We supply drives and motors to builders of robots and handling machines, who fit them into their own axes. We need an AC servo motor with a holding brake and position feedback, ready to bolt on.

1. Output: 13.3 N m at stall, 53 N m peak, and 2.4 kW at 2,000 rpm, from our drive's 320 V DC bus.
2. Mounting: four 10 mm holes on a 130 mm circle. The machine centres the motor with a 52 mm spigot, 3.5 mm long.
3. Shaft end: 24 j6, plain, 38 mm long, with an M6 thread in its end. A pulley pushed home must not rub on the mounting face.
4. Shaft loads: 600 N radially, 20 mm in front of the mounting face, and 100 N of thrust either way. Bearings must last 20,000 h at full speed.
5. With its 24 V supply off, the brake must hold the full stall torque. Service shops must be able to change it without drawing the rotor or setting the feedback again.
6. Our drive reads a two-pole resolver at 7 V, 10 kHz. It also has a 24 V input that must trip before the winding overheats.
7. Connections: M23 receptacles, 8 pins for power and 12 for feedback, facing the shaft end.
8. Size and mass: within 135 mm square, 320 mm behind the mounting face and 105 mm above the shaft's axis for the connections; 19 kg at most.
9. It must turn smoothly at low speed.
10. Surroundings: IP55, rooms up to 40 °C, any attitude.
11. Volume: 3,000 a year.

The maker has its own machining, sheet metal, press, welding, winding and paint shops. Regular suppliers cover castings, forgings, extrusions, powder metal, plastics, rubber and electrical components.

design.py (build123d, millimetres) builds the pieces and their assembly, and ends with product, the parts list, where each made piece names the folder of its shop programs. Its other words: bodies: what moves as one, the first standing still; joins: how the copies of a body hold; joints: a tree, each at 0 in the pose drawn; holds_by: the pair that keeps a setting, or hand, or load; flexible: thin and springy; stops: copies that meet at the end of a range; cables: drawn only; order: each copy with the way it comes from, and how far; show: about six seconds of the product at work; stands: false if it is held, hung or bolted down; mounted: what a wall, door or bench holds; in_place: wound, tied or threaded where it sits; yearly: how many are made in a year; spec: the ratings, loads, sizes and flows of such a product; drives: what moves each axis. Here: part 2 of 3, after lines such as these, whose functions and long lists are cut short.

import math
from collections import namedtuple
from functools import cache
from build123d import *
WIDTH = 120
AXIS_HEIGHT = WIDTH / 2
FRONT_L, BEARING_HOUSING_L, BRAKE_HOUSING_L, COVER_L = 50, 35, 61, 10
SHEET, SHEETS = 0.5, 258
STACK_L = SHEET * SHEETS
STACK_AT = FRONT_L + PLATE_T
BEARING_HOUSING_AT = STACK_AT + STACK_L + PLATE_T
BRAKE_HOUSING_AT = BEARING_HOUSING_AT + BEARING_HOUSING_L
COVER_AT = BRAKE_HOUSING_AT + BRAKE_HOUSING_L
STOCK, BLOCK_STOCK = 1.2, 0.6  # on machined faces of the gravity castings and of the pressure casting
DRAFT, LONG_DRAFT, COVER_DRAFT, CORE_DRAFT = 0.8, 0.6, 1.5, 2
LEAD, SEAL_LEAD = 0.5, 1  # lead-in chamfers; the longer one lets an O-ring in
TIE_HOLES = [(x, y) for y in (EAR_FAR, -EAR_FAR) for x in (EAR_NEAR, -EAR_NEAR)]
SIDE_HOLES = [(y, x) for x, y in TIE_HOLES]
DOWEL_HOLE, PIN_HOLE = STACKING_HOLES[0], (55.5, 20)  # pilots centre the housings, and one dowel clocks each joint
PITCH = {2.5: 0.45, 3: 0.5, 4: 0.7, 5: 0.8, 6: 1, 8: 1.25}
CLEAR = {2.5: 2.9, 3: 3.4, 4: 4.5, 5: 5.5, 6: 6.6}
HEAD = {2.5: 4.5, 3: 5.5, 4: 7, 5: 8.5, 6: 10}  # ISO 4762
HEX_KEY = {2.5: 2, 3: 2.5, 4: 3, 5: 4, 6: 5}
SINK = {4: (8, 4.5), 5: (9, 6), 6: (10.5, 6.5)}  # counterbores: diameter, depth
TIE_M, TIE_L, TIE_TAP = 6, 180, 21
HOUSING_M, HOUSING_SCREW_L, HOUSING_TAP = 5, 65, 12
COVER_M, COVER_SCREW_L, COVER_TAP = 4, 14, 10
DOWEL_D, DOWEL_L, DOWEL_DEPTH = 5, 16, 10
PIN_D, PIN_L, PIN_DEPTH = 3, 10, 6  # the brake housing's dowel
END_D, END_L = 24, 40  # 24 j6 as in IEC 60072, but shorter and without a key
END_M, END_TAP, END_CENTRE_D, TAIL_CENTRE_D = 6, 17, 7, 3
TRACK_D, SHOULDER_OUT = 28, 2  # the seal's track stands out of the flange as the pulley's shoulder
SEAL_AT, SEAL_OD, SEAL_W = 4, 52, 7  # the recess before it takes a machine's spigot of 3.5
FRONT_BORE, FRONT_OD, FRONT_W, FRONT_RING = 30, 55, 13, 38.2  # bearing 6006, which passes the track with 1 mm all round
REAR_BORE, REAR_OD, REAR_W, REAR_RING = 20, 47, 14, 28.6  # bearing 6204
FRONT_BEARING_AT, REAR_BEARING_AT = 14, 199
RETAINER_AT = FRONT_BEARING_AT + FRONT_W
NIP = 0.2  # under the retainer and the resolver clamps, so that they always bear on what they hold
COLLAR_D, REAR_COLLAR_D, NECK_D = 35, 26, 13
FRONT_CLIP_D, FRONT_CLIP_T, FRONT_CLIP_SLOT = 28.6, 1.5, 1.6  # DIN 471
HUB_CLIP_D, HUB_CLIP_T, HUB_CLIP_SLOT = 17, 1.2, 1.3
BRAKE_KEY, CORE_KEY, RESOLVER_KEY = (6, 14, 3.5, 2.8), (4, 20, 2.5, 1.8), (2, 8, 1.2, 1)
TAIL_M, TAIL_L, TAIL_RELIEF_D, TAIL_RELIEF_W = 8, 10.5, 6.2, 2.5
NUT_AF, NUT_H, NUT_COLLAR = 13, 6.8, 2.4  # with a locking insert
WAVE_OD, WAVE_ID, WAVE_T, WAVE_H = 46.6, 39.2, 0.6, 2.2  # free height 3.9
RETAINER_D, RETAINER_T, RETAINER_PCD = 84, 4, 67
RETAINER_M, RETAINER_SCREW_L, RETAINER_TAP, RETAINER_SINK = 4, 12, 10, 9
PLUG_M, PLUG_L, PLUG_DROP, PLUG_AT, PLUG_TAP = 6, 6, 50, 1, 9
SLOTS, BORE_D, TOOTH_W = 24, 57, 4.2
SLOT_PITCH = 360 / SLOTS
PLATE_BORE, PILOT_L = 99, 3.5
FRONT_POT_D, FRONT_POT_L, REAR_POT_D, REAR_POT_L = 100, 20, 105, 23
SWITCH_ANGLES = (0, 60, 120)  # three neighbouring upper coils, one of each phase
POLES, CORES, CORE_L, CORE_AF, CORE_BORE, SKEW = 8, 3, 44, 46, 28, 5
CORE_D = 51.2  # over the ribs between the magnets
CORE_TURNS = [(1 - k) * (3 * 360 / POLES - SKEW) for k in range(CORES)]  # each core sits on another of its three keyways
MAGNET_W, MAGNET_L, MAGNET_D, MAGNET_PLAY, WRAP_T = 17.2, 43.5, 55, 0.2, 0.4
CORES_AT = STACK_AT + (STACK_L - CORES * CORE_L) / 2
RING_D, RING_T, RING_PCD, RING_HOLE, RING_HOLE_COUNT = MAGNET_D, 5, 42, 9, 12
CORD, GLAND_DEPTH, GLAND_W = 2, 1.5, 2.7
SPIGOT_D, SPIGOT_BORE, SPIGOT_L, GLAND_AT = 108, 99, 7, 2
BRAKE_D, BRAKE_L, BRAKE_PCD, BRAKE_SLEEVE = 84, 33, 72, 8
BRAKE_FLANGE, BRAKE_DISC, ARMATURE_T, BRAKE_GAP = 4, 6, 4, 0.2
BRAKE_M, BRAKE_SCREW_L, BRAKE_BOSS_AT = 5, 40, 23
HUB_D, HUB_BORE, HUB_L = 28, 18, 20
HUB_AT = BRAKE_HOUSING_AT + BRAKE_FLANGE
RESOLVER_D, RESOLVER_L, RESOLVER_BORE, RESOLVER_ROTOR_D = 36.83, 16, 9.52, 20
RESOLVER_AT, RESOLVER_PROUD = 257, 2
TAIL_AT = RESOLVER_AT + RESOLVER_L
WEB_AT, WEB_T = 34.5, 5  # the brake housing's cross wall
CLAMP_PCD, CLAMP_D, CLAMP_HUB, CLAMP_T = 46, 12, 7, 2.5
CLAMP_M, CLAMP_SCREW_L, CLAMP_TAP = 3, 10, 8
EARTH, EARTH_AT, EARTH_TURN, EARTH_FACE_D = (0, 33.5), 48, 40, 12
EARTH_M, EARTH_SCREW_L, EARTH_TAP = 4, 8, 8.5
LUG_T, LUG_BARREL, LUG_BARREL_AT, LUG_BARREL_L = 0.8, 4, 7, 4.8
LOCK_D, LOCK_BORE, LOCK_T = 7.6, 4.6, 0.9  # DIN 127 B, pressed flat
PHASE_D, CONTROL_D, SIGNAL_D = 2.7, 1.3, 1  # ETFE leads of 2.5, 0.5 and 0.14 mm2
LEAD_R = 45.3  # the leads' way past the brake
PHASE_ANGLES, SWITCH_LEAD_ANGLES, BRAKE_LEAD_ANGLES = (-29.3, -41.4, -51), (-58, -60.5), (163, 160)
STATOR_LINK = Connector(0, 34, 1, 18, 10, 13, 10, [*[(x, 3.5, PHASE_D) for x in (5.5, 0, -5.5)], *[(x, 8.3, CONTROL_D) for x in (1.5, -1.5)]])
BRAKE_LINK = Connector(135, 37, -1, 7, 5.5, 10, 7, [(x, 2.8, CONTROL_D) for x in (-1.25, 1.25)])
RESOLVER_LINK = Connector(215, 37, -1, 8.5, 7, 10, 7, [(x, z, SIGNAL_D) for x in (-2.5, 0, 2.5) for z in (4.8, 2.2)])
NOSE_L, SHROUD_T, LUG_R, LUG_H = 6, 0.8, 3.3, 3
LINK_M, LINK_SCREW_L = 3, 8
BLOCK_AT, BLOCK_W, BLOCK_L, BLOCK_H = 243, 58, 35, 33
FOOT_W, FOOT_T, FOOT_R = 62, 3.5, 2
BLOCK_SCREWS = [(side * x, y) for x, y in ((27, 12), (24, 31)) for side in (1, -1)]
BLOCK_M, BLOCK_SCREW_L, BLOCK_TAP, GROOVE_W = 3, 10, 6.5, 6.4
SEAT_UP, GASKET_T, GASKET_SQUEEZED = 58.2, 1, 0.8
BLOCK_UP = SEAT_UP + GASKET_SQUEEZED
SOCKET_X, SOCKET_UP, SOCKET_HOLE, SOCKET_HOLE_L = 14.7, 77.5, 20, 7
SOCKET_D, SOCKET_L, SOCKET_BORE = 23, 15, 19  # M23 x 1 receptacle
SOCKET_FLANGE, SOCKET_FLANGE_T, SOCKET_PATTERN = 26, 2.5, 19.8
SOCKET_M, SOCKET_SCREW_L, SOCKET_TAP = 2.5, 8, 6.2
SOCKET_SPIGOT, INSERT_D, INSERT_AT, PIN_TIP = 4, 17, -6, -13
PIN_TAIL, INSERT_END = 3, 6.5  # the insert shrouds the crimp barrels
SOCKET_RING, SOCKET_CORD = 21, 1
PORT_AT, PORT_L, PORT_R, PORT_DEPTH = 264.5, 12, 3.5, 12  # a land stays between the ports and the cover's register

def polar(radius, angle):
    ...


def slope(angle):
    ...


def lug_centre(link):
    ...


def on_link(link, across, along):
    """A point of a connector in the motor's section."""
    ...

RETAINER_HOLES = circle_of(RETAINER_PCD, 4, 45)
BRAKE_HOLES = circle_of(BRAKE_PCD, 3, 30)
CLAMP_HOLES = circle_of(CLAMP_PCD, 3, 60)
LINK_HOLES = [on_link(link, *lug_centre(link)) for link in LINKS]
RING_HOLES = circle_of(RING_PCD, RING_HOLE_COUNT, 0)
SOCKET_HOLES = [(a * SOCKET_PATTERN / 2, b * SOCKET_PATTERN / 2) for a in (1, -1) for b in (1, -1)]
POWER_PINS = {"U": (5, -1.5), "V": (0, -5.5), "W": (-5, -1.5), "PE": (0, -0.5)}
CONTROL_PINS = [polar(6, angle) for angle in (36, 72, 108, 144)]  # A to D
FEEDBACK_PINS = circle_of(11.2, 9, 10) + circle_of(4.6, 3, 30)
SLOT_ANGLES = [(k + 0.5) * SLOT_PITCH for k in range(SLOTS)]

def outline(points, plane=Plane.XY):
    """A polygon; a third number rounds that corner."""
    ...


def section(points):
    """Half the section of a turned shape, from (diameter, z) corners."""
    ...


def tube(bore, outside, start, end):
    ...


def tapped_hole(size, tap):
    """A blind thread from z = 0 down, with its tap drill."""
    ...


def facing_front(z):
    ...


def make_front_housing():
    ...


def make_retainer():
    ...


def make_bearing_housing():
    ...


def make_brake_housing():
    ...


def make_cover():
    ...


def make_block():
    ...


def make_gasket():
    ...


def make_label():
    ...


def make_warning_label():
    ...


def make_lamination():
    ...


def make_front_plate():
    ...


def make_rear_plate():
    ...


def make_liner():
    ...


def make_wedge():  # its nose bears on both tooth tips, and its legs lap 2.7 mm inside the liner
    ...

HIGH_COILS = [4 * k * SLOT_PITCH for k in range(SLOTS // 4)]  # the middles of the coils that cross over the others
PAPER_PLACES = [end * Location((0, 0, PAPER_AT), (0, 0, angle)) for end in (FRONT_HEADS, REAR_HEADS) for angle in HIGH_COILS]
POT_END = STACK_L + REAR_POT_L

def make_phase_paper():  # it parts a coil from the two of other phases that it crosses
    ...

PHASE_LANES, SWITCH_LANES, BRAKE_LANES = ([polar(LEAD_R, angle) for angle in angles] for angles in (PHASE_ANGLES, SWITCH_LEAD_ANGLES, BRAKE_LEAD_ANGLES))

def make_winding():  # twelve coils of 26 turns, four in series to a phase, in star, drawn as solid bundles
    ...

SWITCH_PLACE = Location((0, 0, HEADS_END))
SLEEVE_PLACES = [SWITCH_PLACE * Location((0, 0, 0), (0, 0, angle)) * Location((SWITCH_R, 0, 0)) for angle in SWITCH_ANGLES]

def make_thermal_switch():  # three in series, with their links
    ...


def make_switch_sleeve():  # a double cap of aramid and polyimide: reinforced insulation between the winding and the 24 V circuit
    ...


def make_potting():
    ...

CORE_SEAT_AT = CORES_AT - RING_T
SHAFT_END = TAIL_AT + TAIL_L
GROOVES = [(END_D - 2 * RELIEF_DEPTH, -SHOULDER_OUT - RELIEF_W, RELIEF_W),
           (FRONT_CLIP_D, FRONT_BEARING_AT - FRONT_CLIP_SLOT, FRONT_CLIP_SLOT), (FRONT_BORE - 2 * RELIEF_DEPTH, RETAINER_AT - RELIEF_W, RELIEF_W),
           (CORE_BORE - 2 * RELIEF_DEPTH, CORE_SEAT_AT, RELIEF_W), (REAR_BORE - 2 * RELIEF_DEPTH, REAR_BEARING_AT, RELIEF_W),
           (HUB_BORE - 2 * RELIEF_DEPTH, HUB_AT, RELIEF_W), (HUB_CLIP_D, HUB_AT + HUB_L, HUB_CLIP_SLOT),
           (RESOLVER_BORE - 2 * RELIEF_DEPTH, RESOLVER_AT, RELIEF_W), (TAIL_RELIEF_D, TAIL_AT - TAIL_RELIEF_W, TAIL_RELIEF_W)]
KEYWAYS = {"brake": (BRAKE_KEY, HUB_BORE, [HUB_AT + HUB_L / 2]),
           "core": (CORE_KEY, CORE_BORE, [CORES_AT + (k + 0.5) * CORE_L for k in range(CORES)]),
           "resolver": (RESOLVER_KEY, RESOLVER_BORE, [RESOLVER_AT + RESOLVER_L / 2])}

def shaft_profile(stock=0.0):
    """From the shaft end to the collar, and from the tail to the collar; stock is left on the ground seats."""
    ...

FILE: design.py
def make_shaft():
    front, rear = shaft_profile()
    with BuildPart() as shaft:
        revolve(section([(0, -END_L), *front, *rear[::-1], (0, SHAFT_END)]), Axis.Z)
        for d, start, wide in GROOVES:
            revolve(section([(d, start), (COLLAR_D, start), (COLLAR_D, start + wide), (d, start + wide)]), Axis.Z, mode=Mode.SUBTRACT)
        with Locations(facing_front(-END_L)):
            add(tapped_hole(END_M, END_TAP), mode=Mode.SUBTRACT)
        for d, face, way in ((END_CENTRE_D, -END_L, 1), (TAIL_CENTRE_D, SHAFT_END, -1)):  # centres for grinding, plain 60 degree cones
            revolve(section([(0, face), (d, face), (0, face + way * d / 2 / slope(30))]), Axis.Z, mode=Mode.SUBTRACT)
        for (wide, long, deep, _), d, stations in KEYWAYS.values():
            with BuildSketch(Plane(origin=(0, d / 2 - deep, 0), x_dir=(0, 0, 1), z_dir=(0, 1, 0))):
                with Locations(*[(z, 0) for z in stations]):
                    SlotOverall(long, wide)
            extrude(amount=wide, mode=Mode.SUBTRACT)
    return shaft.part


def bush_section(outside, length):
    """A ring on the rotor's seat, with a lead-in at both ends."""
    return section([(CORE_BORE + 2 * LEAD, 0), (outside, 0), (outside, length), (CORE_BORE + 2 * LEAD, length), (CORE_BORE, length - LEAD), (CORE_BORE, LEAD)])


def hub_keyway(key, bore):
    wide, _, _, deep = key
    with BuildSketch() as flat:
        RectangleRounded(wide, bore / 2 + deep, wide / 12, align=(Align.CENTER, Align.MIN))
    return flat.face()


def core_outline():
    """Eight seats for the magnets, between ribs."""
    with BuildSketch() as flat:
        Circle(CORE_D / 2)
        with PolarLocations(CORE_AF / 2, POLES):
            Rectangle(CORE_D, MAGNET_W + MAGNET_PLAY, align=(Align.MIN, Align.CENTER), mode=Mode.SUBTRACT)
        fillet([v for v in flat.vertices() if math.hypot(v.X, v.Y) > CORE_D / 2 - 0.1], 0.3)
    return flat.face()


def core_bore(bore):
    with BuildSketch() as flat:
        Circle(bore / 2)
        for turn in CORE_TURNS:
            add(hub_keyway(CORE_KEY, CORE_BORE), rotation=-turn)
    return flat.face()


def core_blank(bore):
    """As pressed, with a chamfer and its land at each end of the bore."""
    mouth = [(0, 0), (CORE_BORE + 2 * LEAD + 0.4, 0), (CORE_BORE + 0.4, LEAD), (0, LEAD)]
    with BuildPart() as core:
        extrude(core_outline(), CORE_L)
        extrude(core_bore(bore), CORE_L, mode=Mode.SUBTRACT)
        for face, way in ((0, 1), (CORE_L, -1)):
            revolve(section([(d, face + way * z) for d, z in mouth]), Axis.Z, mode=Mode.SUBTRACT)
    return core.part


def make_core():
    return core_blank(CORE_BORE)


def make_balance_ring():  # its holes take balancing putty, for ISO 21940 G2.5
    with BuildPart() as ring:
        revolve(bush_section(RING_D, RING_T), Axis.Z)
        with Locations(*RING_HOLES):
            Hole(RING_HOLE / 2)
    return ring.part


def make_magnet():  # shorter than its core, so that a row of three never binds between the rings
    with BuildPart() as magnet:
        with BuildSketch():
            Circle(MAGNET_D / 2)
            with Locations((CORE_AF / 2, 0)):
                Rectangle(MAGNET_D, MAGNET_W, align=(Align.MIN, Align.CENTER), mode=Mode.INTERSECT)
        extrude(amount=MAGNET_L)
    return magnet.part


def make_wrap():  # it also holds the balance rings, whose fit slackens with heat
    with BuildPart() as wrap:
        revolve(tube(MAGNET_D, MAGNET_D + 2 * WRAP_T, -RING_T, CORES * CORE_L + RING_T), Axis.Z)
    return wrap.part


CLAMP_HEEL = RESOLVER_PROUD - NIP
CLAMP_H = CLAMP_HEEL + CLAMP_T


def make_resolver_clamp():  # its screw tips it onto the far edge of its hub, and the rim bites
    with BuildPart() as clamp:
        revolve(section([(CLEAR[CLAMP_M], 0), (CLAMP_HUB, 0), (CLAMP_HUB, CLAMP_HEEL), (CLAMP_D, CLAMP_HEEL), (CLAMP_D, CLAMP_H), (CLEAR[CLAMP_M], CLAMP_H)]), Axis.Z)
    return clamp.part


# ---------------------------------------------------------------- Bought units
def ball_track(bore, outside, width, play=0.0):
    with BuildPart() as track:
        with Locations((0, 0, width / 2)):
            Torus((bore + outside) / 4, 0.145 * (outside - bore) + play)
    return track.part


def make_inner_ring(bore, land, outside, width):
    with BuildPart() as ring:
        revolve(tube(bore, land, 0, width), Axis.Z)
        add(ball_track(bore, outside, width, 0.05), mode=Mode.SUBTRACT)
    return ring.part


def make_outer_ring(bore, land, outside, width):  # with the row of balls and both shields
    with BuildPart() as ring:
        revolve(tube(land + 0.6, outside, 0, width), Axis.Z)
        chamfer(ring.edges().filter_by(GeomType.CIRCLE).group_by(SortBy.RADIUS)[-1], 0.3)
        add(ball_track(bore, outside, width))
    return ring.part


def make_lip_seal():
    r, h, w = TRACK_D / 2, (SEAL_OD - TRACK_D) / 2, SEAL_W
    case = [(0.96, 0), (1, 0.1), (1, 0.9), (0.96, 1), (0.86, 1), (0.84, 0.95), (0.84, 0.28)]
    lips = [(0.45, 0.28), (0.4, 0.56), (0.45, 0.8), (0.36, 0.95), (0.23, 0.95), (0, 0.72), (0.205, 0.3), (0, 0.1), (0, 0.04), (0.1, 0), (0.25, 0), (0.33, 0.14), (0.47, 0.14), (0.57, 0)]
    with BuildPart() as seal:
        revolve(outline([(r + a * h, b * w) for a, b in case] + [(r + a * w, b * w) for a, b in lips], Plane.XZ), Axis.Z)
    return seal.part


def make_wave_washer():
    def wave(d):
        rise = (WAVE_H - WAVE_T) / 2
        return Edge.make_spline([(*polar(d / 2, a), rise + rise * math.cos(math.radians(3 * a))) for a in range(0, 360, 10)], periodic=True)

    with BuildPart() as washer:
        extrude(Face.make_surface_from_curves(wave(WAVE_ID), wave(WAVE_OD)), amount=WAVE_T, dir=(0, 0, 1))
    return washer.part


def make_circlip(groove, thick, back, lug, gap):
    inner, across = groove / 2, gap / 2 + 2
    with BuildPart() as ring:
        with BuildSketch() as flat:
            with Locations((0, 0.2 * back)):
                Circle(inner + 0.8 * back)
            with Locations((-across, -0.6 * inner), (across, -0.6 * inner)):
                Rectangle(4, inner + lug, align=(Align.CENTER, Align.MAX))
            Circle(inner + lug, mode=Mode.INTERSECT)
            Circle(inner, mode=Mode.SUBTRACT)
            Rectangle(gap, inner + 2 * lug, align=(Align.CENTER, Align.MAX), mode=Mode.SUBTRACT)
            fillet(flat.vertices(), 0.15 * back)
            down = math.sqrt((inner + lug - 2) ** 2 - across**2)
            with Locations((-across, -down), (across, -down)):
                Circle(1, mode=Mode.SUBTRACT)  # for the pliers
        extrude(amount=thick)
    return ring.part


def make_key(size):
    wide, long, _, _ = size
    with BuildPart() as key:
        with BuildSketch():
            SlotOverall(long, wide)
        extrude(amount=wide)
        chamfer(key.edges().group_by(Axis.Z)[0] + key.edges().group_by(Axis.Z)[-1], max(0.2, wide / 20))
    return key.part


def make_o_ring(bore, cord):
    with BuildPart() as ring:
        Torus((bore + cord) / 2, cord / 2)
    return ring.part


COIL_BODY_AT = BRAKE_FLANGE + BRAKE_DISC + ARMATURE_T + BRAKE_GAP
BRAKE_SCREW_SEAT = BRAKE_L - BRAKE_M
BRAKE_LEAD_AT = 22


def make_brake_body():  # coil, springs, sleeves and counter plate
    with BuildPart() as body:
        revolve(tube(HUB_D + 2, BRAKE_D, COIL_BODY_AT, BRAKE_L), Axis.Z)
        chamfer(body.edges().group_by(Axis.Z)[-1], 0.8)
        with BuildSketch():
            with Locations(*BRAKE_HOLES):
                Circle(BRAKE_SLEEVE / 2)
        extrude(amount=COIL_BODY_AT)
        revolve(tube(HUB_D + 2, BRAKE_D, 0, BRAKE_FLANGE), Axis.Z)
        with Locations((0, 0, BRAKE_LEAD_AT - 2)):
            with PolarLocations(LEAD_R - 1.5, 1, sum(BRAKE_LEAD_ANGLES) / 2):
                Box(6, 5, 4)  # lead outlet
        with Locations(*[(x, y, BRAKE_L) for x, y in BRAKE_HOLES]):
            CounterBoreHole(CLEAR[BRAKE_M] / 2, SINK[BRAKE_M][0] / 2, BRAKE_L - BRAKE_SCREW_SEAT)
    return body.part


def make_brake_armature():
    with BuildPart() as plate:
        revolve(tube(HUB_D + 2, BRAKE_D - 1, BRAKE_FLANGE + BRAKE_DISC, COIL_BODY_AT - BRAKE_GAP), Axis.Z)
        with Locations(*BRAKE_HOLES):
            Hole(BRAKE_SLEEVE / 2 + 0.1)  # it slides on the sleeves
    return plate.part


def make_brake_disc():  # on its splined hub
    with BuildPart() as disc:
        revolve(tube(HUB_BORE, BRAKE_PCD - BRAKE_SLEEVE - 2, BRAKE_FLANGE, BRAKE_FLANGE + BRAKE_DISC), Axis.Z)
        revolve(tube(HUB_BORE, HUB_D, BRAKE_FLANGE, BRAKE_FLANGE + HUB_L), Axis.Z)
        extrude(hub_keyway(BRAKE_KEY, HUB_BORE), BRAKE_L, mode=Mode.SUBTRACT)
    return disc.part


def make_resolver_stator():
    with BuildPart() as stator:
        revolve(tube(RESOLVER_ROTOR_D + 0.6, RESOLVER_D, 0, RESOLVER_L), Axis.Z)
        chamfer(stator.edges().group_by(Axis.Z)[0], LEAD)
        with Locations((0, 0, RESOLVER_L)):
            with PolarLocations(RESOLVER_D / 2, 2, 30):
                Box(4, 2.5, 3, mode=Mode.SUBTRACT)  # for the spanner that turns it to the commutation zero
    return stator.part


def make_resolver_rotor():
    with BuildPart() as rotor:
        revolve(tube(RESOLVER_BORE, RESOLVER_ROTOR_D, 0, RESOLVER_L), Axis.Z)
        revolve(tube(RESOLVER_ROTOR_D - 3, RESOLVER_ROTOR_D, 8, 11), Axis.Z, mode=Mode.SUBTRACT)  # between the poles and the rotary transformer
        extrude(hub_keyway(RESOLVER_KEY, RESOLVER_BORE), RESOLVER_L, mode=Mode.SUBTRACT)
    return rotor.part


def make_earth_lug():
    with BuildPart() as lug:
        with BuildSketch():
            Circle(4.25)
            Rectangle(LUG_BARREL_AT + 0.6, 3.4, align=(Align.MIN, Align.CENTER))
            Circle(2.15, mode=Mode.SUBTRACT)
        extrude(amount=LUG_T)
        with BuildSketch(Plane.YZ.offset(LUG_BARREL_AT)):
            with Locations((0, LUG_BARREL / 2)):
                Circle(LUG_BARREL / 2)
                Circle(LUG_BARREL / 2 - LUG_T, mode=Mode.SUBTRACT)
        extrude(amount=LUG_BARREL_L)
    return lug.part


# An inner connector's origin is on the cross wall, where plug and socket meet; its contacts are not drawn
LATCH_W, LATCH_T, LATCH_GAP, CATCH, CATCH_AT = 3, 0.8, 0.7, 0.5, 3


def link_plane(link, along):
    """Across the connector, so far from the joint toward the socket; its y is up."""
    return Plane.XZ.offset(-link.side * along)


def link_nose(link, play):
    """One corner is cut off, so that the plug goes in one way only."""
    x, low, high = link.width / 2 - SHROUD_T - play, SHROUD_T + play, link.height - SHROUD_T - play
    return outline([(-x, low), (x, low), (x, high - 1.2), (x - 1.2, high), (-x, high)], link_plane(link, 0))


def lead_ways(link, along):
    with BuildSketch(link_plane(link, along)) as ways:
        for x, z, d in link.ways:
            with Locations((x, z)):
                Circle(d / 2 + 0.1)
    return ways.sketch


def latch_section(link, corners):
    """From (along, above the connector) corners."""
    return outline([(link.side * y, link.height + z) for y, z in corners], Plane.YZ)


def make_link_socket(link):
    toward = (0, link.side, 0)
    with BuildPart() as socket:
        with Locations((0, link.side * link.socket / 2, link.height / 2)):
            Box(link.width, link.socket, link.height)
        with BuildSketch():
            with Locations(lug_centre(link)):
                Circle(LUG_R)
                Rectangle(LUG_R, 2 * LUG_R, align=(Align.MAX, Align.CENTER))
                Circle(CLEAR[LINK_M] / 2, mode=Mode.SUBTRACT)
        extrude(amount=LUG_H)
        extrude(latch_section(link, [(CATCH_AT - 2, 0), (CATCH_AT, 0), (CATCH_AT, CATCH)]), LATCH_W / 2, both=True)
        extrude(link_nose(link, 0), NOSE_L, dir=toward, mode=Mode.SUBTRACT)
        extrude(lead_ways(link, link.socket - 1), 1, dir=toward, mode=Mode.SUBTRACT)
    return socket.part


def make_link_plug(link):
    toward, root, top, tip = (0, link.side, 0), -link.plug, LATCH_GAP + LATCH_T, CATCH_AT + 2
    with BuildPart() as plug:
        with Locations((0, -link.side * link.plug / 2, link.height / 2)):
            Box(link.width, link.plug, link.height)
        extrude(link_nose(link, 0.05), NOSE_L - 0.2, dir=toward)
        latch = [(root, 0), (root + 1.5, 0), (root + 1.5, LATCH_GAP), (CATCH_AT + 0.05, LATCH_GAP), (CATCH_AT + 0.05, 0.05), (CATCH_AT + 0.5, 0.05), (tip, LATCH_GAP), (tip, top), (root, top)]
        extrude(latch_section(link, latch), LATCH_W / 2, both=True)
        extrude(lead_ways(link, root), 1, dir=toward, mode=Mode.SUBTRACT)
    return plug.part


# The receptacles' origin is on the block's face; they open toward -z.
SOCKET_GLAND = 0.75


def make_socket_flange():
    with BuildPart() as flange:
        with BuildSketch():
            RectangleRounded(SOCKET_FLANGE, SOCKET_FLANGE, 2)
            Circle(INSERT_D / 2, mode=Mode.SUBTRACT)
            with Locations(*SOCKET_HOLES):
                Circle(CLEAR[SOCKET_M] / 2, mode=Mode.SUBTRACT)
        extrude(amount=-SOCKET_FLANGE_T)
        revolve(tube(INSERT_D, SOCKET_HOLE - 0.2, 0, SOCKET_SPIGOT), Axis.Z)
        revolve(tube(SOCKET_RING, SOCKET_RING + 2.8 * SOCKET_CORD, -SOCKET_GLAND, 0), Axis.Z, mode=Mode.SUBTRACT)
    return flange.part


def make_socket_shell():  # its M23 x 1 thread takes the nut of the machine's plug
    foot, tip = -SOCKET_FLANGE_T, -SOCKET_L
    with BuildPart() as shell:
        revolve(section([(INSERT_D, foot), (SOCKET_D + 0.3, foot), (SOCKET_D + 0.3, foot - 2), (SOCKET_D - 2, foot - 2.3), (SOCKET_D - 2, foot - 3.5), (SOCKET_D, foot - 4.3),
                         (SOCKET_D, tip + 0.6), (SOCKET_D - 1.2, tip), (SOCKET_BORE + 0.6, tip), (SOCKET_BORE, tip + 0.3), (SOCKET_BORE, INSERT_AT), (INSERT_D, INSERT_AT)]), Axis.Z)
        with Locations((0, -SOCKET_BORE / 2, (tip + 1 + INSERT_AT) / 2)):
            Box(2, 2, INSERT_AT - tip - 1)  # the key that clocks the plug
    return shell.part


def make_socket_insert(power, signal):
    with BuildPart() as insert:
        revolve(section([(0, INSERT_END), (INSERT_D, INSERT_END), (INSERT_D, INSERT_AT), (SOCKET_BORE, INSERT_AT), (SOCKET_BORE, INSERT_AT - 1), (0, INSERT_AT - 1)]), Axis.Z)
        with Locations((0, -SOCKET_BORE / 2, INSERT_AT)):
            Box(2, 2, 4, mode=Mode.SUBTRACT)
        for places, d in ((power, 2), (signal, 1)):
            for place in places:
                with Locations(place):
                    Hole((d + 1) / 2)
    return insert.part


def make_contact(d):
    with BuildPart() as contact:
        revolve(section([(0, PIN_TIP), (d / 2, PIN_TIP), (d, PIN_TIP + d / 2), (d, INSERT_AT - 1), (d + 1, INSERT_AT - 1), (d + 1, PIN_TAIL), (0, PIN_TAIL)]), Axis.Z)
    return contact.part


# ---------------------------------------------------------------- Standard fasteners
def hex_socket(across, z):
    with BuildSketch(Plane.XY.offset(z)) as socket:
        RegularPolygon(across / 2, 6, major_radius=False)
    return socket.sketch


def shank(size, length):
    tip = min(0.12 * size, 0.6)
    return [(0, -length), (size - 2 * tip, -length), (size, tip - length)]


def make_cap_screw(size, length):
    with BuildPart() as screw:
        revolve(section([*shank(size, length), (size, 0), (HEAD[size], 0), (HEAD[size], 0.9 * size), (HEAD[size] - 0.2 * size, size), (0, size)]), Axis.Z)
        extrude(hex_socket(HEX_KEY[size], size), -0.55 * size, mode=Mode.SUBTRACT)
    return screw.part


def make_countersunk_screw():
    head = 2.24 * RETAINER_M
    with BuildPart() as screw:
        revolve(section([*shank(RETAINER_M, RETAINER_SCREW_L), (RETAINER_M, (RETAINER_M - head) / 2), (head, 0), (0, 0)]), Axis.Z)
        extrude(hex_socket(2.5, 0), -1.8, mode=Mode.SUBTRACT)
    return screw.part


def make_plug():
    with BuildPart() as plug:
        revolve(section([*shank(PLUG_M, PLUG_L), (PLUG_M, 0), (0, 0)]), Axis.Z)
        extrude(hex_socket(3, 0), -2.3, mode=Mode.SUBTRACT)
    return plug.part


def make_dowel(d, length):
    with BuildPart() as dowel:
        Cylinder(d / 2, length, align=(Align.CENTER, Align.CENTER, Align.MIN))
        chamfer(dowel.edges().filter_by(GeomType.CIRCLE), d / 10)
    return dowel.part


def make_lock_washer():
    with BuildPart() as washer:
        revolve(tube(LOCK_BORE, LOCK_D, 0, LOCK_T), Axis.Z)
        with Locations(Location((LOCK_D / 2, 0, LOCK_T / 2), (30, 0, 0))):
            Box(LOCK_D / 2, 0.3, 4 * LOCK_T, mode=Mode.SUBTRACT)
    return washer.part


def make_nut():
    with BuildPart() as nut:
        revolve(section([(TAIL_M, 0), (NUT_AF, 0), (NUT_AF + 2.2, 0.8), (NUT_AF + 2.2, NUT_H - 0.8), (NUT_AF, NUT_H), (TAIL_M, NUT_H)]), Axis.Z)
        extrude(hex_socket(NUT_AF, 0), NUT_H, mode=Mode.INTERSECT)
        revolve(section([(TAIL_M, NUT_H), (NUT_AF - 0.8, NUT_H), (NUT_AF - 0.8, NUT_H + NUT_COLLAR, 0.9), (TAIL_M, NUT_H + NUT_COLLAR)]), Axis.Z)
    return nut.part


# ---------------------------------------------------------------- Assembly
def spot(station, x=0.0, y=0.0):
    """A point of the motor's section at a station, in the product's frame."""
    return [-x, station, AXIS_HEIGHT + y]


def at(station, x=0.0, y=0.0, turn=0.0):
    return Location(spot(station, x, y), (-90, 0, 180 + turn))


def forward(station, x=0.0, y=0.0):
    """For a screw that goes in from the front."""
    return Location(spot(station, x, y), (90, 0, 0))


def upright(station, x=0.0, y=0.0):
    return Location(spot(station, x, y))


def key_places(name):
    (_, _, deep, _), d, stations = KEYWAYS[name]
    return [Location(spot(station, 0, d / 2 - deep), (0, 0, 90)) for station in stations]


def link_place(link):
    return at(LINKS_AT, *on_link(link, 0, 0), link.angle)


LINKS_AT = BRAKE_HOUSING_AT + WEB_AT + WEB_T
POWER, FEEDBACK = SOCKET_X, -SOCKET_X
LABEL_AT = BEARING_HOUSING_AT + BEARING_HOUSING_L / 2
LABEL_X = WIDTH / 2 - (BEARING_HOUSING_L / 2 + STOCK) * slope(DRAFT)
WARNING_AT = BRAKE_HOUSING_AT + BRAKE_HOUSING_L / 2
WARNING_X = WIDTH / 2 - (BRAKE_HOUSING_L / 2 + STOCK) * slope(LONG_DRAFT)
FLANGE_SCREW_AT = BLOCK_AT - SOCKET_FLANGE_T

if __name__ == "__main__":
    lamination, liner, wedge = make_lamination(), make_liner(), make_wedge()
    core, magnet, balance_ring = make_core(), make_magnet(), make_balance_ring()
    phase_paper, switch_sleeve, core_key, link_screw = make_phase_paper(), make_switch_sleeve(), make_key(CORE_KEY), make_cap_screw(LINK_M, LINK_SCREW_L)
    dowel, clamp, retainer_screw = make_dowel(DOWEL_D, DOWEL_L), make_resolver_clamp(), make_countersunk_screw()
    housing_o_ring, socket_o_ring = make_o_ring(REAR_POT_D, CORD), make_o_ring(SOCKET_RING, SOCKET_CORD)
    socket_flange, socket_shell, power_contact, signal_contact = make_socket_flange(), make_socket_shell(), make_contact(2), make_contact(1)
    tie_screw, housing_screw = make_cap_screw(TIE_M, TIE_L), make_cap_screw(HOUSING_M, HOUSING_SCREW_L)
    brake_screw, cover_screw = make_cap_screw(BRAKE_M, BRAKE_SCREW_L), make_cap_screw(COVER_M, COVER_SCREW_L)
    clamp_screw, block_screw = make_cap_screw(CLAMP_M, CLAMP_SCREW_L), make_cap_screw(BLOCK_M, BLOCK_SCREW_L)
    socket_screw, warning_label = make_cap_screw(SOCKET_M, SOCKET_SCREW_L), make_warning_label()
    assembly = Compound(children=[
        at(0) * make_front_housing(),  # Front housing-1
        at(SEAL_AT) * make_lip_seal(),  # Lip seal-1
        forward(PLUG_AT, 0, -PLUG_DROP) * make_plug(),  # Test plug-1
        at(FRONT_BEARING_AT) * make_outer_ring(FRONT_BORE, FRONT_RING, FRONT_OD, FRONT_W),  # Front bearing outer ring-1
        at(FRONT_BEARING_AT) * make_inner_ring(FRONT_BORE, FRONT_RING, FRONT_OD, FRONT_W),  # Front bearing inner ring-1
        at(RETAINER_AT) * make_retainer(),  # Bearing retainer-1
        *[at(RETAINER_AT + RETAINER_T, *hole) * retainer_screw for hole in RETAINER_HOLES],  # Retainer screw
        *[at(station, *DOWEL_HOLE) * dowel for station in (FRONT_L - DOWEL_DEPTH, BEARING_HOUSING_AT + DOWEL_DEPTH - DOWEL_L)],  # Dowel
        at(FRONT_L - PILOT_L - GLAND_W / 2) * make_o_ring(FRONT_POT_D, CORD),  # Front O-ring-1
        at(STACK_AT) * make_front_plate(),  # Front end plate-1
        at(STACK_AT + STACK_L) * make_rear_plate(),  # Rear end plate-1
        *[at(STACK_AT + k * SHEET) * lamination for k in range(SHEETS)],  # Lamination
        *[at(STACK_AT, turn=angle) * liner for angle in SLOT_ANGLES],  # Slot liner
        *[at(STACK_AT, turn=angle) * wedge for angle in SLOT_ANGLES],  # Slot wedge
        at(STACK_AT) * make_winding(),  # Winding-1
        at(STACK_AT) * SWITCH_PLACE * make_thermal_switch(),  # Thermal switch-1
        *[at(STACK_AT) * place * switch_sleeve for place in SLEEVE_PLACES],  # Switch sleeve
        *[at(STACK_AT) * place * phase_paper for place in PAPER_PLACES],  # Phase paper
        at(STACK_AT) * make_potting(),  # Potting-1
        at(0) * make_shaft(),  # Shaft-1
        at(FRONT_BEARING_AT - FRONT_CLIP_T) * make_circlip(FRONT_CLIP_D, FRONT_CLIP_T, 3.5, 5, 4.2),  # Bearing circlip-1
        *[at(station) * balance_ring for station in (CORE_SEAT_AT, CORES_AT + CORES * CORE_L)],  # Balance ring
        *[place * core_key for place in key_places("core")],  # Core key
        *[at(CORES_AT + k * CORE_L, turn=turn) * core for k, turn in enumerate(CORE_TURNS)],  # Rotor core
        *[at(CORES_AT + (k + 0.5) * CORE_L - MAGNET_L / 2, turn=(k - 1) * SKEW + pole * 360 / POLES) * magnet for k in range(CORES) for pole in range(POLES)],  # Magnet
        at(CORES_AT) * make_wrap(),  # Rotor wrap-1
        at(REAR_BEARING_AT) * make_outer_ring(REAR_BORE, REAR_RING, REAR_OD, REAR_W),  # Rear bearing outer ring-1
        at(REAR_BEARING_AT) * make_inner_ring(REAR_BORE, REAR_RING, REAR_OD, REAR_W),  # Rear bearing inner ring-1
        at(REAR_BEARING_AT + REAR_W) * make_wave_washer(),  # Wave washer-1
        at(BEARING_HOUSING_AT) * make_bearing_housing(),  # Bearing housing-1
        *[at(station) * housing_o_ring for station in (BEARING_HOUSING_AT + PILOT_L + GLAND_W / 2, BRAKE_HOUSING_AT + GLAND_AT + GLAND_W / 2, COVER_AT - GLAND_AT - GLAND_W / 2)],  # Housing O-ring
        *[at(BRAKE_HOUSING_AT - SINK[TIE_M][1], *hole) * tie_screw for hole in TIE_HOLES],  # Tie screw
        at(BRAKE_HOUSING_AT - PIN_DEPTH, *PIN_HOLE) * make_dowel(PIN_D, PIN_L),  # Housing dowel-1
        key_places("brake")[0] * make_key(BRAKE_KEY),  # Brake key-1
        at(BRAKE_HOUSING_AT) * make_brake_body(),  # Brake body-1
        at(BRAKE_HOUSING_AT) * make_brake_armature(),  # Brake armature-1
        at(BRAKE_HOUSING_AT) * make_brake_disc(),  # Brake disc-1
        at(HUB_AT + HUB_L) * make_circlip(HUB_CLIP_D, HUB_CLIP_T, 2.4, 3.9, 3.6),  # Hub circlip-1
        *[at(BRAKE_HOUSING_AT + BRAKE_SCREW_SEAT, *hole) * brake_screw for hole in BRAKE_HOLES],  # Brake screw
        at(BRAKE_HOUSING_AT) * make_brake_housing(),  # Brake housing-1
        *[at(COVER_AT - SINK[HOUSING_M][1], *hole) * housing_screw for hole in SIDE_HOLES],  # Housing screw
        at(RESOLVER_AT) * make_resolver_stator(),  # Resolver stator-1
        at(RESOLVER_AT) * make_resolver_rotor(),  # Resolver rotor-1
        key_places("resolver")[0] * make_key(RESOLVER_KEY),  # Resolver key-1
        at(TAIL_AT) * make_nut(),  # Resolver nut-1
        *[at(TAIL_AT - CLAMP_HEEL, *hole) * clamp for hole in CLAMP_HOLES],  # Resolver clamp
        *[at(TAIL_AT + CLAMP_T, *hole) * clamp_screw for hole in CLAMP_HOLES],  # Clamp screw
        at(BRAKE_HOUSING_AT + EARTH_AT, *EARTH, EARTH_TURN) * make_earth_lug(),  # Earth terminal-1
        at(BRAKE_HOUSING_AT + EARTH_AT + LUG_T, *EARTH) * make_lock_washer(),  # Earth lock washer-1
        at(BRAKE_HOUSING_AT + EARTH_AT + LUG_T + LOCK_T, *EARTH) * make_cap_screw(EARTH_M, EARTH_SCREW_L),  # Earth screw-1
        link_place(STATOR_LINK) * make_link_socket(STATOR_LINK),  # Stator socket-1
        link_place(STATOR_LINK) * make_link_plug(STATOR_LINK),  # Stator plug-1
        link_place(BRAKE_LINK) * make_link_socket(BRAKE_LINK),  # Brake socket-1
        link_place(BRAKE_LINK) * make_link_plug(BRAKE_LINK),  # Brake plug-1
        link_place(RESOLVER_LINK) * make_link_socket(RESOLVER_LINK),  # Resolver socket-1
        link_place(RESOLVER_LINK) * make_link_plug(RESOLVER_LINK),  # Resolver plug-1
        *[at(LINKS_AT + LUG_H, *hole) * link_screw for hole in LINK_HOLES],  # Socket screw
        upright(BLOCK_AT, 0, SEAT_UP) * make_gasket(),  # Block gasket-1
        upright(BLOCK_AT, 0, BLOCK_UP) * make_block(),  # Connector block-1
        *[upright(BLOCK_AT + y, x, BLOCK_UP + FOOT_T) * block_screw for x, y in BLOCK_SCREWS],  # Block screw
        at(BLOCK_AT, POWER, SOCKET_UP) * socket_flange,  # Power receptacle flange-1
        at(BLOCK_AT, POWER, SOCKET_UP) * socket_shell,  # Power receptacle shell-1

        at(BLOCK_AT, POWER, SOCKET_UP) * make_socket_insert(POWER_PINS.values(), CONTROL_PINS),  # Power receptacle insert-1
        *[at(BLOCK_AT, POWER + x, SOCKET_UP + y) * power_contact for x, y in POWER_PINS.values()],  # Power pin
        *[at(BLOCK_AT, POWER + x, SOCKET_UP + y) * signal_contact for x, y in CONTROL_PINS],  # Control pin
        at(BLOCK_AT, FEEDBACK, SOCKET_UP) * socket_flange,  # Feedback receptacle flange-1
        at(BLOCK_AT, FEEDBACK, SOCKET_UP) * socket_shell,  # Feedback receptacle shell-1
        at(BLOCK_AT, FEEDBACK, SOCKET_UP) * make_socket_insert([], FEEDBACK_PINS),  # Feedback receptacle insert-1
        *[at(BLOCK_AT, FEEDBACK + x, SOCKET_UP + y) * signal_contact for x, y in FEEDBACK_PINS],  # Feedback pin
        *[at(BLOCK_AT - SOCKET_GLAND / 2, x, SOCKET_UP) * socket_o_ring for x in (POWER, FEEDBACK)],  # Receptacle O-ring
        *[forward(FLANGE_SCREW_AT, side + x, SOCKET_UP + y) * socket_screw for side in (POWER, FEEDBACK) for x, y in SOCKET_HOLES],  # Receptacle screw
        at(COVER_AT) * make_cover(),  # Rear cover-1
        *[at(COVER_AT + COVER_L - SINK[COVER_M][1], *hole) * cover_screw for hole in TIE_HOLES],  # Cover screw
        at(LABEL_AT, LABEL_X) * Location((0, 0, 0), (0, 90 - DRAFT, 0)) * make_label(),  # Rating label-1
        *[at(WARNING_AT, side * WARNING_X) * Location((0, 0, 0), (0, side * (90 - LONG_DRAFT), 0)) * warning_label for side in (1, -1)],  # Warning label
    ])


# ---------------------------------------------------------------- Leads
REARWARD, FORWARD, UP, DOWN = [0, 1, 0], [0, -1, 0], [0, 0, 1], [0, 0, -1]
PHASE_RISE, CONTROL_RISE = PORT_AT - 3, PORT_AT + 1  # the thin leads rise behind the phases and pass over them
PORT_FOOT = 47  # from here the leads run straight up through their port
BEND = 3.3  # in diameters


def heading(angle):
    """A direction in the motor's section."""
    x, y = polar(1, angle)
    return [-x, 0, y]


def lead(d, colour, *points):
    return {"d": d, "finish": f"{colour} plastic", "through": [["frame", place, way] for place, way in points]}


def at_link(link, way, along):
    """A point in line with one of a connector's ways, heading from plug to socket."""
    x, z, _ = link.ways[way]
    return spot(LINKS_AT + z, *on_link(link, x, link.side * along)), heading(link.angle + 90 * link.side)


def into_plug(link, way):
    return at_link(link, way, 1 - link.plug)


def from_socket(link, way):
    return at_link(link, way, link.socket - 1)


def to_pin(x, rise, socket, pin, d, foot=PORT_FOOT):
    """Up through the port at the station rise, and forward into a pin's crimp barrel."""
    px, py, bend = socket + pin[0], SOCKET_UP + pin[1], BEND * d
    return [(spot(rise, x, foot), UP), (spot(rise, px, py - bend), UP), (spot(rise - bend, px, py), FORWARD), (spot(BLOCK_AT + PIN_TAIL, px, py), FORWARD)]


def stator_lead(colour, lane, way):
    """From the potted head past the brake, through both windows, and up into the stator's plug."""
    (x, y), (_, z, d) = lane, STATOR_LINK.ways[way]
    turn = LINKS_AT + z - BEND * d
    return lead(d, colour, (spot(STACK_AT + POT_END, x, y), REARWARD), (spot(turn, x, y), REARWARD), (spot(LINKS_AT + z, x, y + BEND * d), UP), into_plug(STATOR_LINK, way))


def brake_lead(colour, lane, way):
    return lead(CONTROL_D, colour, (spot(BRAKE_HOUSING_AT + BRAKE_LEAD_AT, *lane), REARWARD), (spot(LINKS_AT - WEB_T, *lane), REARWARD), into_plug(BRAKE_LINK, way))


def resolver_lead(colour, way):
    """Out over the resolver's rim and down to its plug, with slack for turning it to zero."""
    angle, out, r, bend = RESOLVER_LINK.angle + 35 + 5 * way, RESOLVER_LINK.radius + RESOLVER_LINK.ways[way][0] + 3, RESOLVER_D / 2 - 4, 4 * SIGNAL_D
    return lead(SIGNAL_D, colour, (spot(TAIL_AT, *polar(r, angle)), REARWARD), (spot(TAIL_AT + bend, *polar(r + bend, angle)), heading(angle)),
                (spot(TAIL_AT - bend, *polar(out, angle)), FORWARD), into_plug(RESOLVER_LINK, way))


def power_tail(colour, way, x, rise, pin):
    d = STATOR_LINK.ways[way][2]
    return lead(d, colour, from_socket(STATOR_LINK, way), *to_pin(x, rise, POWER, pin, d))


def brake_tail(colour, way, x, pin):
    return lead(CONTROL_D, colour, from_socket(BRAKE_LINK, way), (spot(PHASE_RISE, x - 11, 41 + 2.5 * way), heading(20)), *to_pin(x, CONTROL_RISE, POWER, pin, CONTROL_D, PORT_FOOT + 6))


def resolver_tail(colour, way, rise):
    """Over the brake's connector, and up through the feedback port."""
    (x, z, d), pin = RESOLVER_LINK.ways[way], FEEDBACK_PINS[way]
    over = spot(LINKS_AT + BRAKE_LINK.height + 2 + z, *polar(RESOLVER_LINK.radius + x, BRAKE_LINK.angle + 15)), heading(BRAKE_LINK.angle - 75)
    return lead(d, colour, from_socket(RESOLVER_LINK, way), over, *to_pin(FEEDBACK + 0.8 * pin[0], rise, FEEDBACK, pin, d))


def earth_lead():
    rise = BRAKE_HOUSING_AT + EARTH_AT + LUG_BARREL / 2
    start = spot(rise, *(c + w for c, w in zip(EARTH, polar(LUG_BARREL_AT + LUG_BARREL_L, EARTH_TURN))))
    return lead(PHASE_D, "green", (start, heading(EARTH_TURN)), *to_pin(POWER, rise, POWER, POWER_PINS["PE"], PHASE_D, PORT_FOOT + 6))


PHASE_COLOURS, BRAKE_COLOURS = ("black", "red", "blue"), ("grey", "brown")
RESOLVER_LEADS = [("red", 267), ("white", 265), ("orange", 268.5), ("black", 267), ("yellow", 265), ("blue", 263)]  # colour, and the station where it rises


# ---------------------------------------------------------------- Product
def copies(name, count):
    return [f"{name}-{k + 1}" for k in range(count)]


def put(names, way=REARWARD, travel=20):
    return {"put": [names] if isinstance(names, str) else names, "from": way, "travel": travel}


def thread(size, start, end, male=False):
    return {"male": male, "d": size, "pitch": PITCH[size], "from": start, "to": end}


def cap(size, length, finish="blackened steel"):
    return {"bought": f"ISO4762 M{size}x{length}", "finish": finish}


BLACK = "#2e2e36 paint"
BRAKE = "spring-applied holding brake 15.8 N m, 24 V 22.5 W, bore 18, 84 x 33"
RESOLVER = "frameless resolver size 15, 2 poles, 7 V 10 kHz, ratio 0.5"
FRONT_BEARING = "deep groove ball bearing 6006-2RS C3, 30 x 55 x 13, polyurea grease"
REAR_BEARING = "deep groove ball bearing 6204-2Z C3, 20 x 47 x 14, polyurea grease"
SWITCH = "triple bimetal thermal switch, three in series, opens at 145 C, 250 V 2.5 A, in caps for reinforced insulation, 3.75 kV"
STATOR_PAIR = "latching keyed wire-to-wire connector with screw lug, 3 + 2 poles, 630 V 40 A, 125 C"
BRAKE_PAIR = "latching keyed wire-to-wire connector with screw lug, 2 poles, 250 V 3 A, 125 C"
RESOLVER_PAIR = "latching keyed wire-to-wire connector with screw lug, 6 poles, 250 V 3 A, 125 C"
POWER_SOCKET = "M23 power receptacle, 8 pins, 630 V 28 A, square flange, IP67"
FEEDBACK_SOCKET = "M23 signal receptacle, 12 pins, 160 V 7 A, square flange, IP67"
LAMINATIONS, LINERS, WEDGES = copies("Lamination", SHEETS), copies("Slot liner", SLOTS), copies("Slot wedge", SLOTS)
STACK, PAPERS, SLEEVES = ["Front end plate-1", *LAMINATIONS, "Rear end plate-1"], copies("Phase paper", len(PAPER_PLACES)), copies("Switch sleeve", len(SWITCH_ANGLES))
PAPER_ANGLES = [-angle - 2 * SLOT_PITCH for angle in HIGH_COILS] + HIGH_COILS
LINK_NAMES = ("Stator", "Brake", "Resolver")
MAGNETS, ROTOR_CORES, BALANCE_RINGS = copies("Magnet", CORES * POLES), copies("Rotor core", CORES), copies("Balance ring", 2)
POWER_PARTS = ["Power receptacle flange-1", "Power receptacle shell-1", "Power receptacle insert-1", *copies("Power pin", 4), *copies("Control pin", 4)]
FEEDBACK_PARTS = ["Feedback receptacle flange-1", "Feedback receptacle shell-1", "Feedback receptacle insert-1", *copies("Feedback pin", 12)]
LOCKED_SCREWS = [("Retainer screw", 4, "Front housing-1"), ("Brake screw", 3, "Bearing housing-1"), ("Clamp screw", 3, "Brake housing-1"), ("Socket screw", 3, "Brake housing-1")]
STALL_TORQUE, PEAK_TORQUE, RPM = 13.3, 53, 2000

product = {
    "name": "AC servo motor, 120 mm frame, with brake and resolver",
    "yearly": 3000,
    "pieces": {
        "Front housing": {"folder": "front_housing", "material": "aluminium A356", "finish": BLACK},  # the flange face is masked and stays bright
        "Bearing housing": {"folder": "bearing_housing", "material": "aluminium A356", "finish": BLACK},
        "Brake housing": {"folder": "brake_housing", "material": "aluminium A356", "finish": BLACK},
        "Rear cover": {"folder": "rear_cover", "material": "aluminium A356", "finish": "#f5e642 paint"},
        "Connector block": {"folder": "connector_block", "material": "aluminium A380", "finish": BLACK},
        "Lamination": {"folder": "lamination", "material": "electrical steel M400-50A", "finish": BLACK},  # only the outside of the welded stack is painted
        "Front end plate": {"folder": "front_end_plate", "material": "mild steel S235", "finish": BLACK},
        "Rear end plate": {"folder": "rear_end_plate", "material": "mild steel S235", "finish": BLACK},
        # These three are calendered aramid paper (Nomex 410, 220 C)
        "Slot liner": {"folder": "slot_liner", "material": "aramid paper", "finish": "#efe6cf plastic", "flexible": True},
        "Slot wedge": {"folder": "slot_wedge", "material": "aramid paper", "finish": "#d9c9a0 plastic", "flexible": True},
        "Phase paper": {"folder": "phase_paper", "material": "aramid paper", "finish": "#efe6cf plastic"},
        "Shaft": {"folder": "shaft", "material": "steel C45", "finish": "bright steel"},
        "Rotor core": {"folder": "rotor_core", "material": "sintered steel", "finish": "grey steel"},
        "Balance ring": {"folder": "balance_ring", "material": "aluminium 6061-T6", "finish": "aluminium"},
        "Bearing retainer": {"folder": "bearing_retainer", "material": "structural steel S355", "finish": "zinc steel"},
        "Resolver clamp": {"folder": "resolver_clamp", "material": "brass C360", "finish": "brass"},
        "Block gasket": {"folder": "block_gasket", "material": "rubber FKM", "finish": "black rubber"},
        "Rating label": {"folder": "rating_label", "material": "PET", "finish": "#dcdce4 plastic"},
        # Only the wire, resin and tape are bought: the maker winds, pours and wraps them itself
        "Winding": {"bought": "enamelled copper wire 1.32 mm, 200 C, wound as a three-phase motor winding, 320 V 8.6 A", "material": "copper", "finish": "copper", "grams": 1430},
        "Potting": {"bought": "filled epoxy potting resin, class H", "material": "epoxy resin", "finish": "#a8502a plastic", "grams": 340},
        "Rotor wrap": {"bought": "glass-fibre banding tape with epoxy, class H", "material": "glass fibre", "finish": "#26242c plastic", "grams": 18},
        "Thermal switch": {"bought": SWITCH, "material": "steel", "finish": "white plastic", "grams": 6},
        "Switch sleeve": {"bought": SWITCH, "material": "aramid and polyimide film", "finish": "#d9a441 plastic", "grams": 0.2},
        "Magnet": {"bought": f"sintered NdFeB loaf magnet N42SH {MAGNET_L} x {MAGNET_W} x 4.5, nickel plated, supplied unmagnetised", "material": "NdFeB", "finish": "nickel", "grams": 22.7},
        "Front bearing outer ring": {"bought": FRONT_BEARING, "material": "bearing steel 100Cr6", "finish": "bright steel", "grams": 80},
        "Front bearing inner ring": {"bought": FRONT_BEARING, "material": "bearing steel 100Cr6", "finish": "bright steel", "grams": 38},
        "Rear bearing outer ring": {"bought": REAR_BEARING, "material": "bearing steel 100Cr6", "finish": "bright steel", "grams": 78},
        "Rear bearing inner ring": {"bought": REAR_BEARING, "material": "bearing steel 100Cr6", "finish": "bright steel", "grams": 32},
        "Lip seal": {"bought": "rotary shaft seal 28 x 52 x 7, type AS, FKM", "material": "rubber FKM", "finish": "#4a2a26 rubber", "grams": 22},
        "Wave washer": {"bought": "wave spring washer for bearing 6204, 46.6 x 39.2 x 0.6, 90 N", "material": "spring steel", "finish": "bright steel", "grams": 2.3, "flexible": True},
        "Bearing circlip": {"bought": "shaft circlip DIN 471 30 x 1.5, groove 28.6 x 1.6", "material": "spring steel", "finish": "blackened steel", "grams": 3.3},
        "Hub circlip": {"bought": "shaft circlip DIN 471 18 x 1.2, groove 17 x 1.3", "material": "spring steel", "finish": "blackened steel", "grams": 1.1},
        "Brake key": {"bought": "parallel key DIN6885 A 6 x 6 x 14, steel C45", "material": "steel C45", "finish": "bright steel", "grams": 3.6},
        "Core key": {"bought": "parallel key DIN6885 A 4 x 4 x 20, steel C45", "material": "steel C45", "finish": "bright steel", "grams": 2.4},
        "Resolver key": {"bought": "parallel key DIN6885 A 2 x 2 x 8, steel C45", "material": "steel C45", "finish": "bright steel", "grams": 0.24},
        "Brake body": {"bought": BRAKE, "material": "mild steel S235", "finish": "zinc steel", "grams": 790},
        "Brake armature": {"bought": BRAKE, "material": "mild steel S235", "finish": "grey steel", "grams": 140},
        "Brake disc": {"bought": BRAKE, "material": "steel hub, aluminium disc with linings", "finish": "#4a3528 plastic", "grams": 90},
        "Resolver stator": {"bought": RESOLVER, "material": "steel", "finish": "bright steel", "grams": 60},
        "Resolver rotor": {"bought": RESOLVER, "material": "steel", "finish": "copper", "grams": 22},
        "Resolver nut": {"bought": f"ISO7040 M{TAIL_M}"},
        "Earth terminal": {"bought": "bare crimp ring terminal M4, 1.5-2.5 mm2", "material": "copper", "finish": "tin", "grams": 0.7},
        "Earth lock washer": {"bought": "spring lock washer M4, DIN 127 B, 4.1 x 7.6 x 0.9", "material": "zinc steel", "finish": "zinc steel", "grams": 0.2},
        "Stator socket": {"bought": STATOR_PAIR, "material": "PA6-GF30 V0", "finish": "#e0a020 plastic", "grams": 5},
        "Stator plug": {"bought": STATOR_PAIR, "material": "PA6-GF30 V0", "finish": "#e0a020 plastic", "grams": 6},
        "Brake socket": {"bought": BRAKE_PAIR, "material": "PA6-GF30 V0", "finish": "white plastic", "grams": 0.6},
        "Brake plug": {"bought": BRAKE_PAIR, "material": "PA6-GF30 V0", "finish": "white plastic", "grams": 0.6},
        "Resolver socket": {"bought": RESOLVER_PAIR, "material": "PA6-GF30 V0", "finish": "black plastic", "grams": 1},
        "Resolver plug": {"bought": RESOLVER_PAIR, "material": "PA6-GF30 V0", "finish": "black plastic", "grams": 1},
        "Power receptacle flange": {"bought": POWER_SOCKET, "material": "zinc", "finish": BLACK, "grams": 9},
        "Power receptacle shell": {"bought": POWER_SOCKET, "material": "brass", "finish": "nickel", "grams": 14},
        "Power receptacle insert": {"bought": POWER_SOCKET, "material": "PA6-GF30 V0", "finish": "#3a1c16 plastic", "grams": 3},
        "Power pin": {"bought": POWER_SOCKET, "material": "brass", "finish": "gold", "grams": 1},
        "Control pin": {"bought": POWER_SOCKET, "material": "brass", "finish": "gold", "grams": 0.4},
        "Feedback receptacle flange": {"bought": FEEDBACK_SOCKET, "material": "zinc", "finish": BLACK, "grams": 9},
        "Feedback receptacle shell": {"bought": FEEDBACK_SOCKET, "material": "brass", "finish": "nickel", "grams": 14},
        "Feedback receptacle insert": {"bought": FEEDBACK_SOCKET, "material": "PA6-GF30 V0", "finish": "#2c2226 plastic", "grams": 3},
        "Feedback pin": {"bought": FEEDBACK_SOCKET, "material": "brass", "finish": "gold", "grams": 0.4},
        # O-rings and gasket are fluoro-rubber: the housings run too hot for nitrile
        "Front O-ring": {"bought": f"ORING {FRONT_POT_D}x{CORD}", "material": "rubber FKM"},
        "Housing O-ring": {"bought": f"ORING {REAR_POT_D}x{CORD}", "material": "rubber FKM"},
        "Receptacle O-ring": {"bought": f"ORING {SOCKET_RING}x{SOCKET_CORD}", "material": "rubber FKM"},
        "Dowel": {"bought": f"ISO2338 {DOWEL_D}x{DOWEL_L}"},
        "Housing dowel": {"bought": f"ISO2338 {PIN_D}x{PIN_L}"},
        "Test plug": {"bought": f"ISO4026 M{PLUG_M}x{PLUG_L}", "finish": "zinc steel"},
        "Warning label": {"bought": "hot-surface warning label, ISO 7010 W017, 40 mm triangle, polyester, for 150 C", "material": "PET", "finish": "#f5c400 plastic", "grams": 0.2},
        "Retainer screw": {"bought": f"ISO10642 M{RETAINER_M}x{RETAINER_SCREW_L}"},
        "Tie screw": {"bought": f"motor through bolt M{TIE_M} x {TIE_L}, socket head, class 8.8", "material": "bolt steel 23MnB4", "finish": "blackened steel", "grams": 43,
                      "threads": [thread(TIE_M, [0, 0, 24 - TIE_L], [0, 0, -TIE_L], male=True)]},
        "Housing screw": cap(HOUSING_M, HOUSING_SCREW_L),
        "Brake screw": cap(BRAKE_M, BRAKE_SCREW_L),
        "Cover screw": cap(COVER_M, COVER_SCREW_L, "zinc steel"),
        "Clamp screw": cap(CLAMP_M, CLAMP_SCREW_L),
        "Socket screw": cap(LINK_M, LINK_SCREW_L),
        "Earth screw": cap(EARTH_M, EARTH_SCREW_L, "zinc steel"),
        "Block screw": cap(BLOCK_M, BLOCK_SCREW_L),
        "Receptacle screw": cap(SOCKET_M, SOCKET_SCREW_L),
    },
    "bodies": {
        "frame": ["Front housing-1"],
        "rotor": ["Shaft-1", *ROTOR_CORES, *MAGNETS, *BALANCE_RINGS, "Rotor wrap-1", "Front bearing inner ring-1", "Rear bearing inner ring-1", "Bearing circlip-1",
                  *copies("Core key", CORES), "Brake key-1", "Brake disc-1", "Hub circlip-1", "Resolver key-1", "Resolver rotor-1", "Resolver nut-1"],
        "armature": ["Brake armature-1"],
    },
    "joins": [
        *[[a, b, "weld"] for a, b in zip(STACK, STACK[1:])],  # four laser seams down the recesses bond every sheet to both plates, flush and not drawn
        # The resin is drawn in under vacuum: it bonds these, and seals between all the sheets
        *[["Potting-1", name, "glue"] for name in (*STACK[:2], *STACK[-2:], "Winding-1", "Thermal switch-1", *SLEEVES, *LINERS, *WEDGES, *PAPERS)],
        *[[name, "Shaft-1", "press"] for name in (*ROTOR_CORES, *BALANCE_RINGS)],  # shrunk on hot; their keys set the cores' skew
        *[[name, "Shaft-1", "press"] for name in ("Front bearing inner ring-1", "Rear bearing inner ring-1")],
        *[[name, ROTOR_CORES[k // POLES], "glue"] for k, name in enumerate(MAGNETS)],
        *[["Rotor wrap-1", name, "glue"] for name in (*MAGNETS, *BALANCE_RINGS)],
        *[[name, housing, "press"] for name, housing in (("Dowel-1", "Front housing-1"), ("Dowel-2", "Bearing housing-1"), ("Housing dowel-1", "Bearing housing-1"))],
        *[[f"{name} plug-1", f"{name} socket-1", "snap"] for name in LINK_NAMES],
        ["Lip seal-1", "Front housing-1", "press"],
        *[[name, "Shaft-1", "snap"] for name in ("Bearing circlip-1", "Hub circlip-1")],  # spread with pliers and let into their grooves
        ["Test plug-1", "Front housing-1", "glue"],  # thread sealant
        *[[name, housing, "glue"] for screw, count, housing in LOCKED_SCREWS for name in copies(screw, count)],  # medium threadlocker, which a key undoes
        ["Rating label-1", "Bearing housing-1", "glue"],
        *[[name, "Brake housing-1", "glue"] for name in copies("Warning label", 2)],
    ],
    "joints": [
        {"name": "shaft", "type": "hinge", "on": "frame", "moves": "rotor", "at": spot(FRONT_BEARING_AT + FRONT_W / 2), "axis": FORWARD},
        {"name": "brake release", "type": "slide", "on": "frame", "moves": "armature", "at": spot(HUB_AT + BRAKE_DISC), "axis": REARWARD, "range": [0, BRAKE_GAP],
         "holds_by": ["Brake armature-1", "Brake body-1"]},  # the body's springs press the armature on the disc, and its coil pulls it off
    ],
    "stops": [{"joint": "brake release", "at": 0, "between": ["Brake armature-1", "Brake disc-1"]},
              {"joint": "brake release", "at": BRAKE_GAP, "between": ["Brake armature-1", "Brake body-1"]}],
    "drives": [{"joint": "shaft", "by": ["Winding-1", "Magnet-1"], "rated": STALL_TORQUE, "peak": PEAK_TORQUE, "speed": RPM * 6, "brake": True}],
    # Supply, all from the drive in its cabinet, which also holds the fuses and the stop circuit:
    #   320 V DC bus, three-phase inverter, 8.6 A at stall: power pins 1, 4, 3, leads U, V, W of 2.5 mm2, the stator's plug
    #     The drive's I2t limit allows the peak of 37 A for 2 s in 40 s, which is 8.3 A rms. The receptacle's 28 A is its
    #     lasting current: one peak, even at standstill (52 A in one pin), warms a contact by 7 K and a lead by 6 K
    #   protective earth: 2.5 mm2 from power pin 2 to its own screw in the brake housing, and on through bare, clamped joint
    #     faces to the bearing housing, the end plates with the sheets welded to them, and the front housing
    #   24 V sensor input, 10 mA: power pins A and B, the stator's plug, a thermal switch on each phase; any of them trips the drive
    #   24 V brake output, 0.9 A: power pins C and D, the brake's plug, its coil; a stop cuts it, and the springs hold the shaft
    #   7 V 10 kHz resolver output, 50 mA: feedback pins 1 and 2, the resolver's plug, R1 and R2; cosine S1, S3 and sine S2, S4 return on pins 3 to 6
    # The leads that end in plugs have 10 mm of slack, and each bundle runs in a glass sleeve through its windows
    "cables": [
        *[stator_lead(colour, lane, way) for way, (colour, lane) in enumerate(zip((*PHASE_COLOURS, "white", "white"), PHASE_LANES + SWITCH_LANES))],
        *[brake_lead(colour, lane, way) for way, (colour, lane) in enumerate(zip(BRAKE_COLOURS, BRAKE_LANES))],
        *[resolver_lead(colour, way) for way, (colour, _) in enumerate(RESOLVER_LEADS)],
        # The block's harness
        *[power_tail(colour, way, POWER + POWER_PINS[name][0], PHASE_RISE, POWER_PINS[name]) for way, (name, colour) in enumerate(zip("UVW", PHASE_COLOURS))],
        *[power_tail("white", way, POWER + x, CONTROL_RISE, pin) for way, x, pin in zip((3, 4), (5, 2.8), CONTROL_PINS)],
        *[brake_tail(colour, way, x, pin) for way, (colour, x, pin) in enumerate(zip(BRAKE_COLOURS, (5, 2.5), CONTROL_PINS[2:]))],
        *[resolver_tail(colour, way, rise) for way, (colour, rise) in enumerate(RESOLVER_LEADS)],
        earth_lead(),
    ],
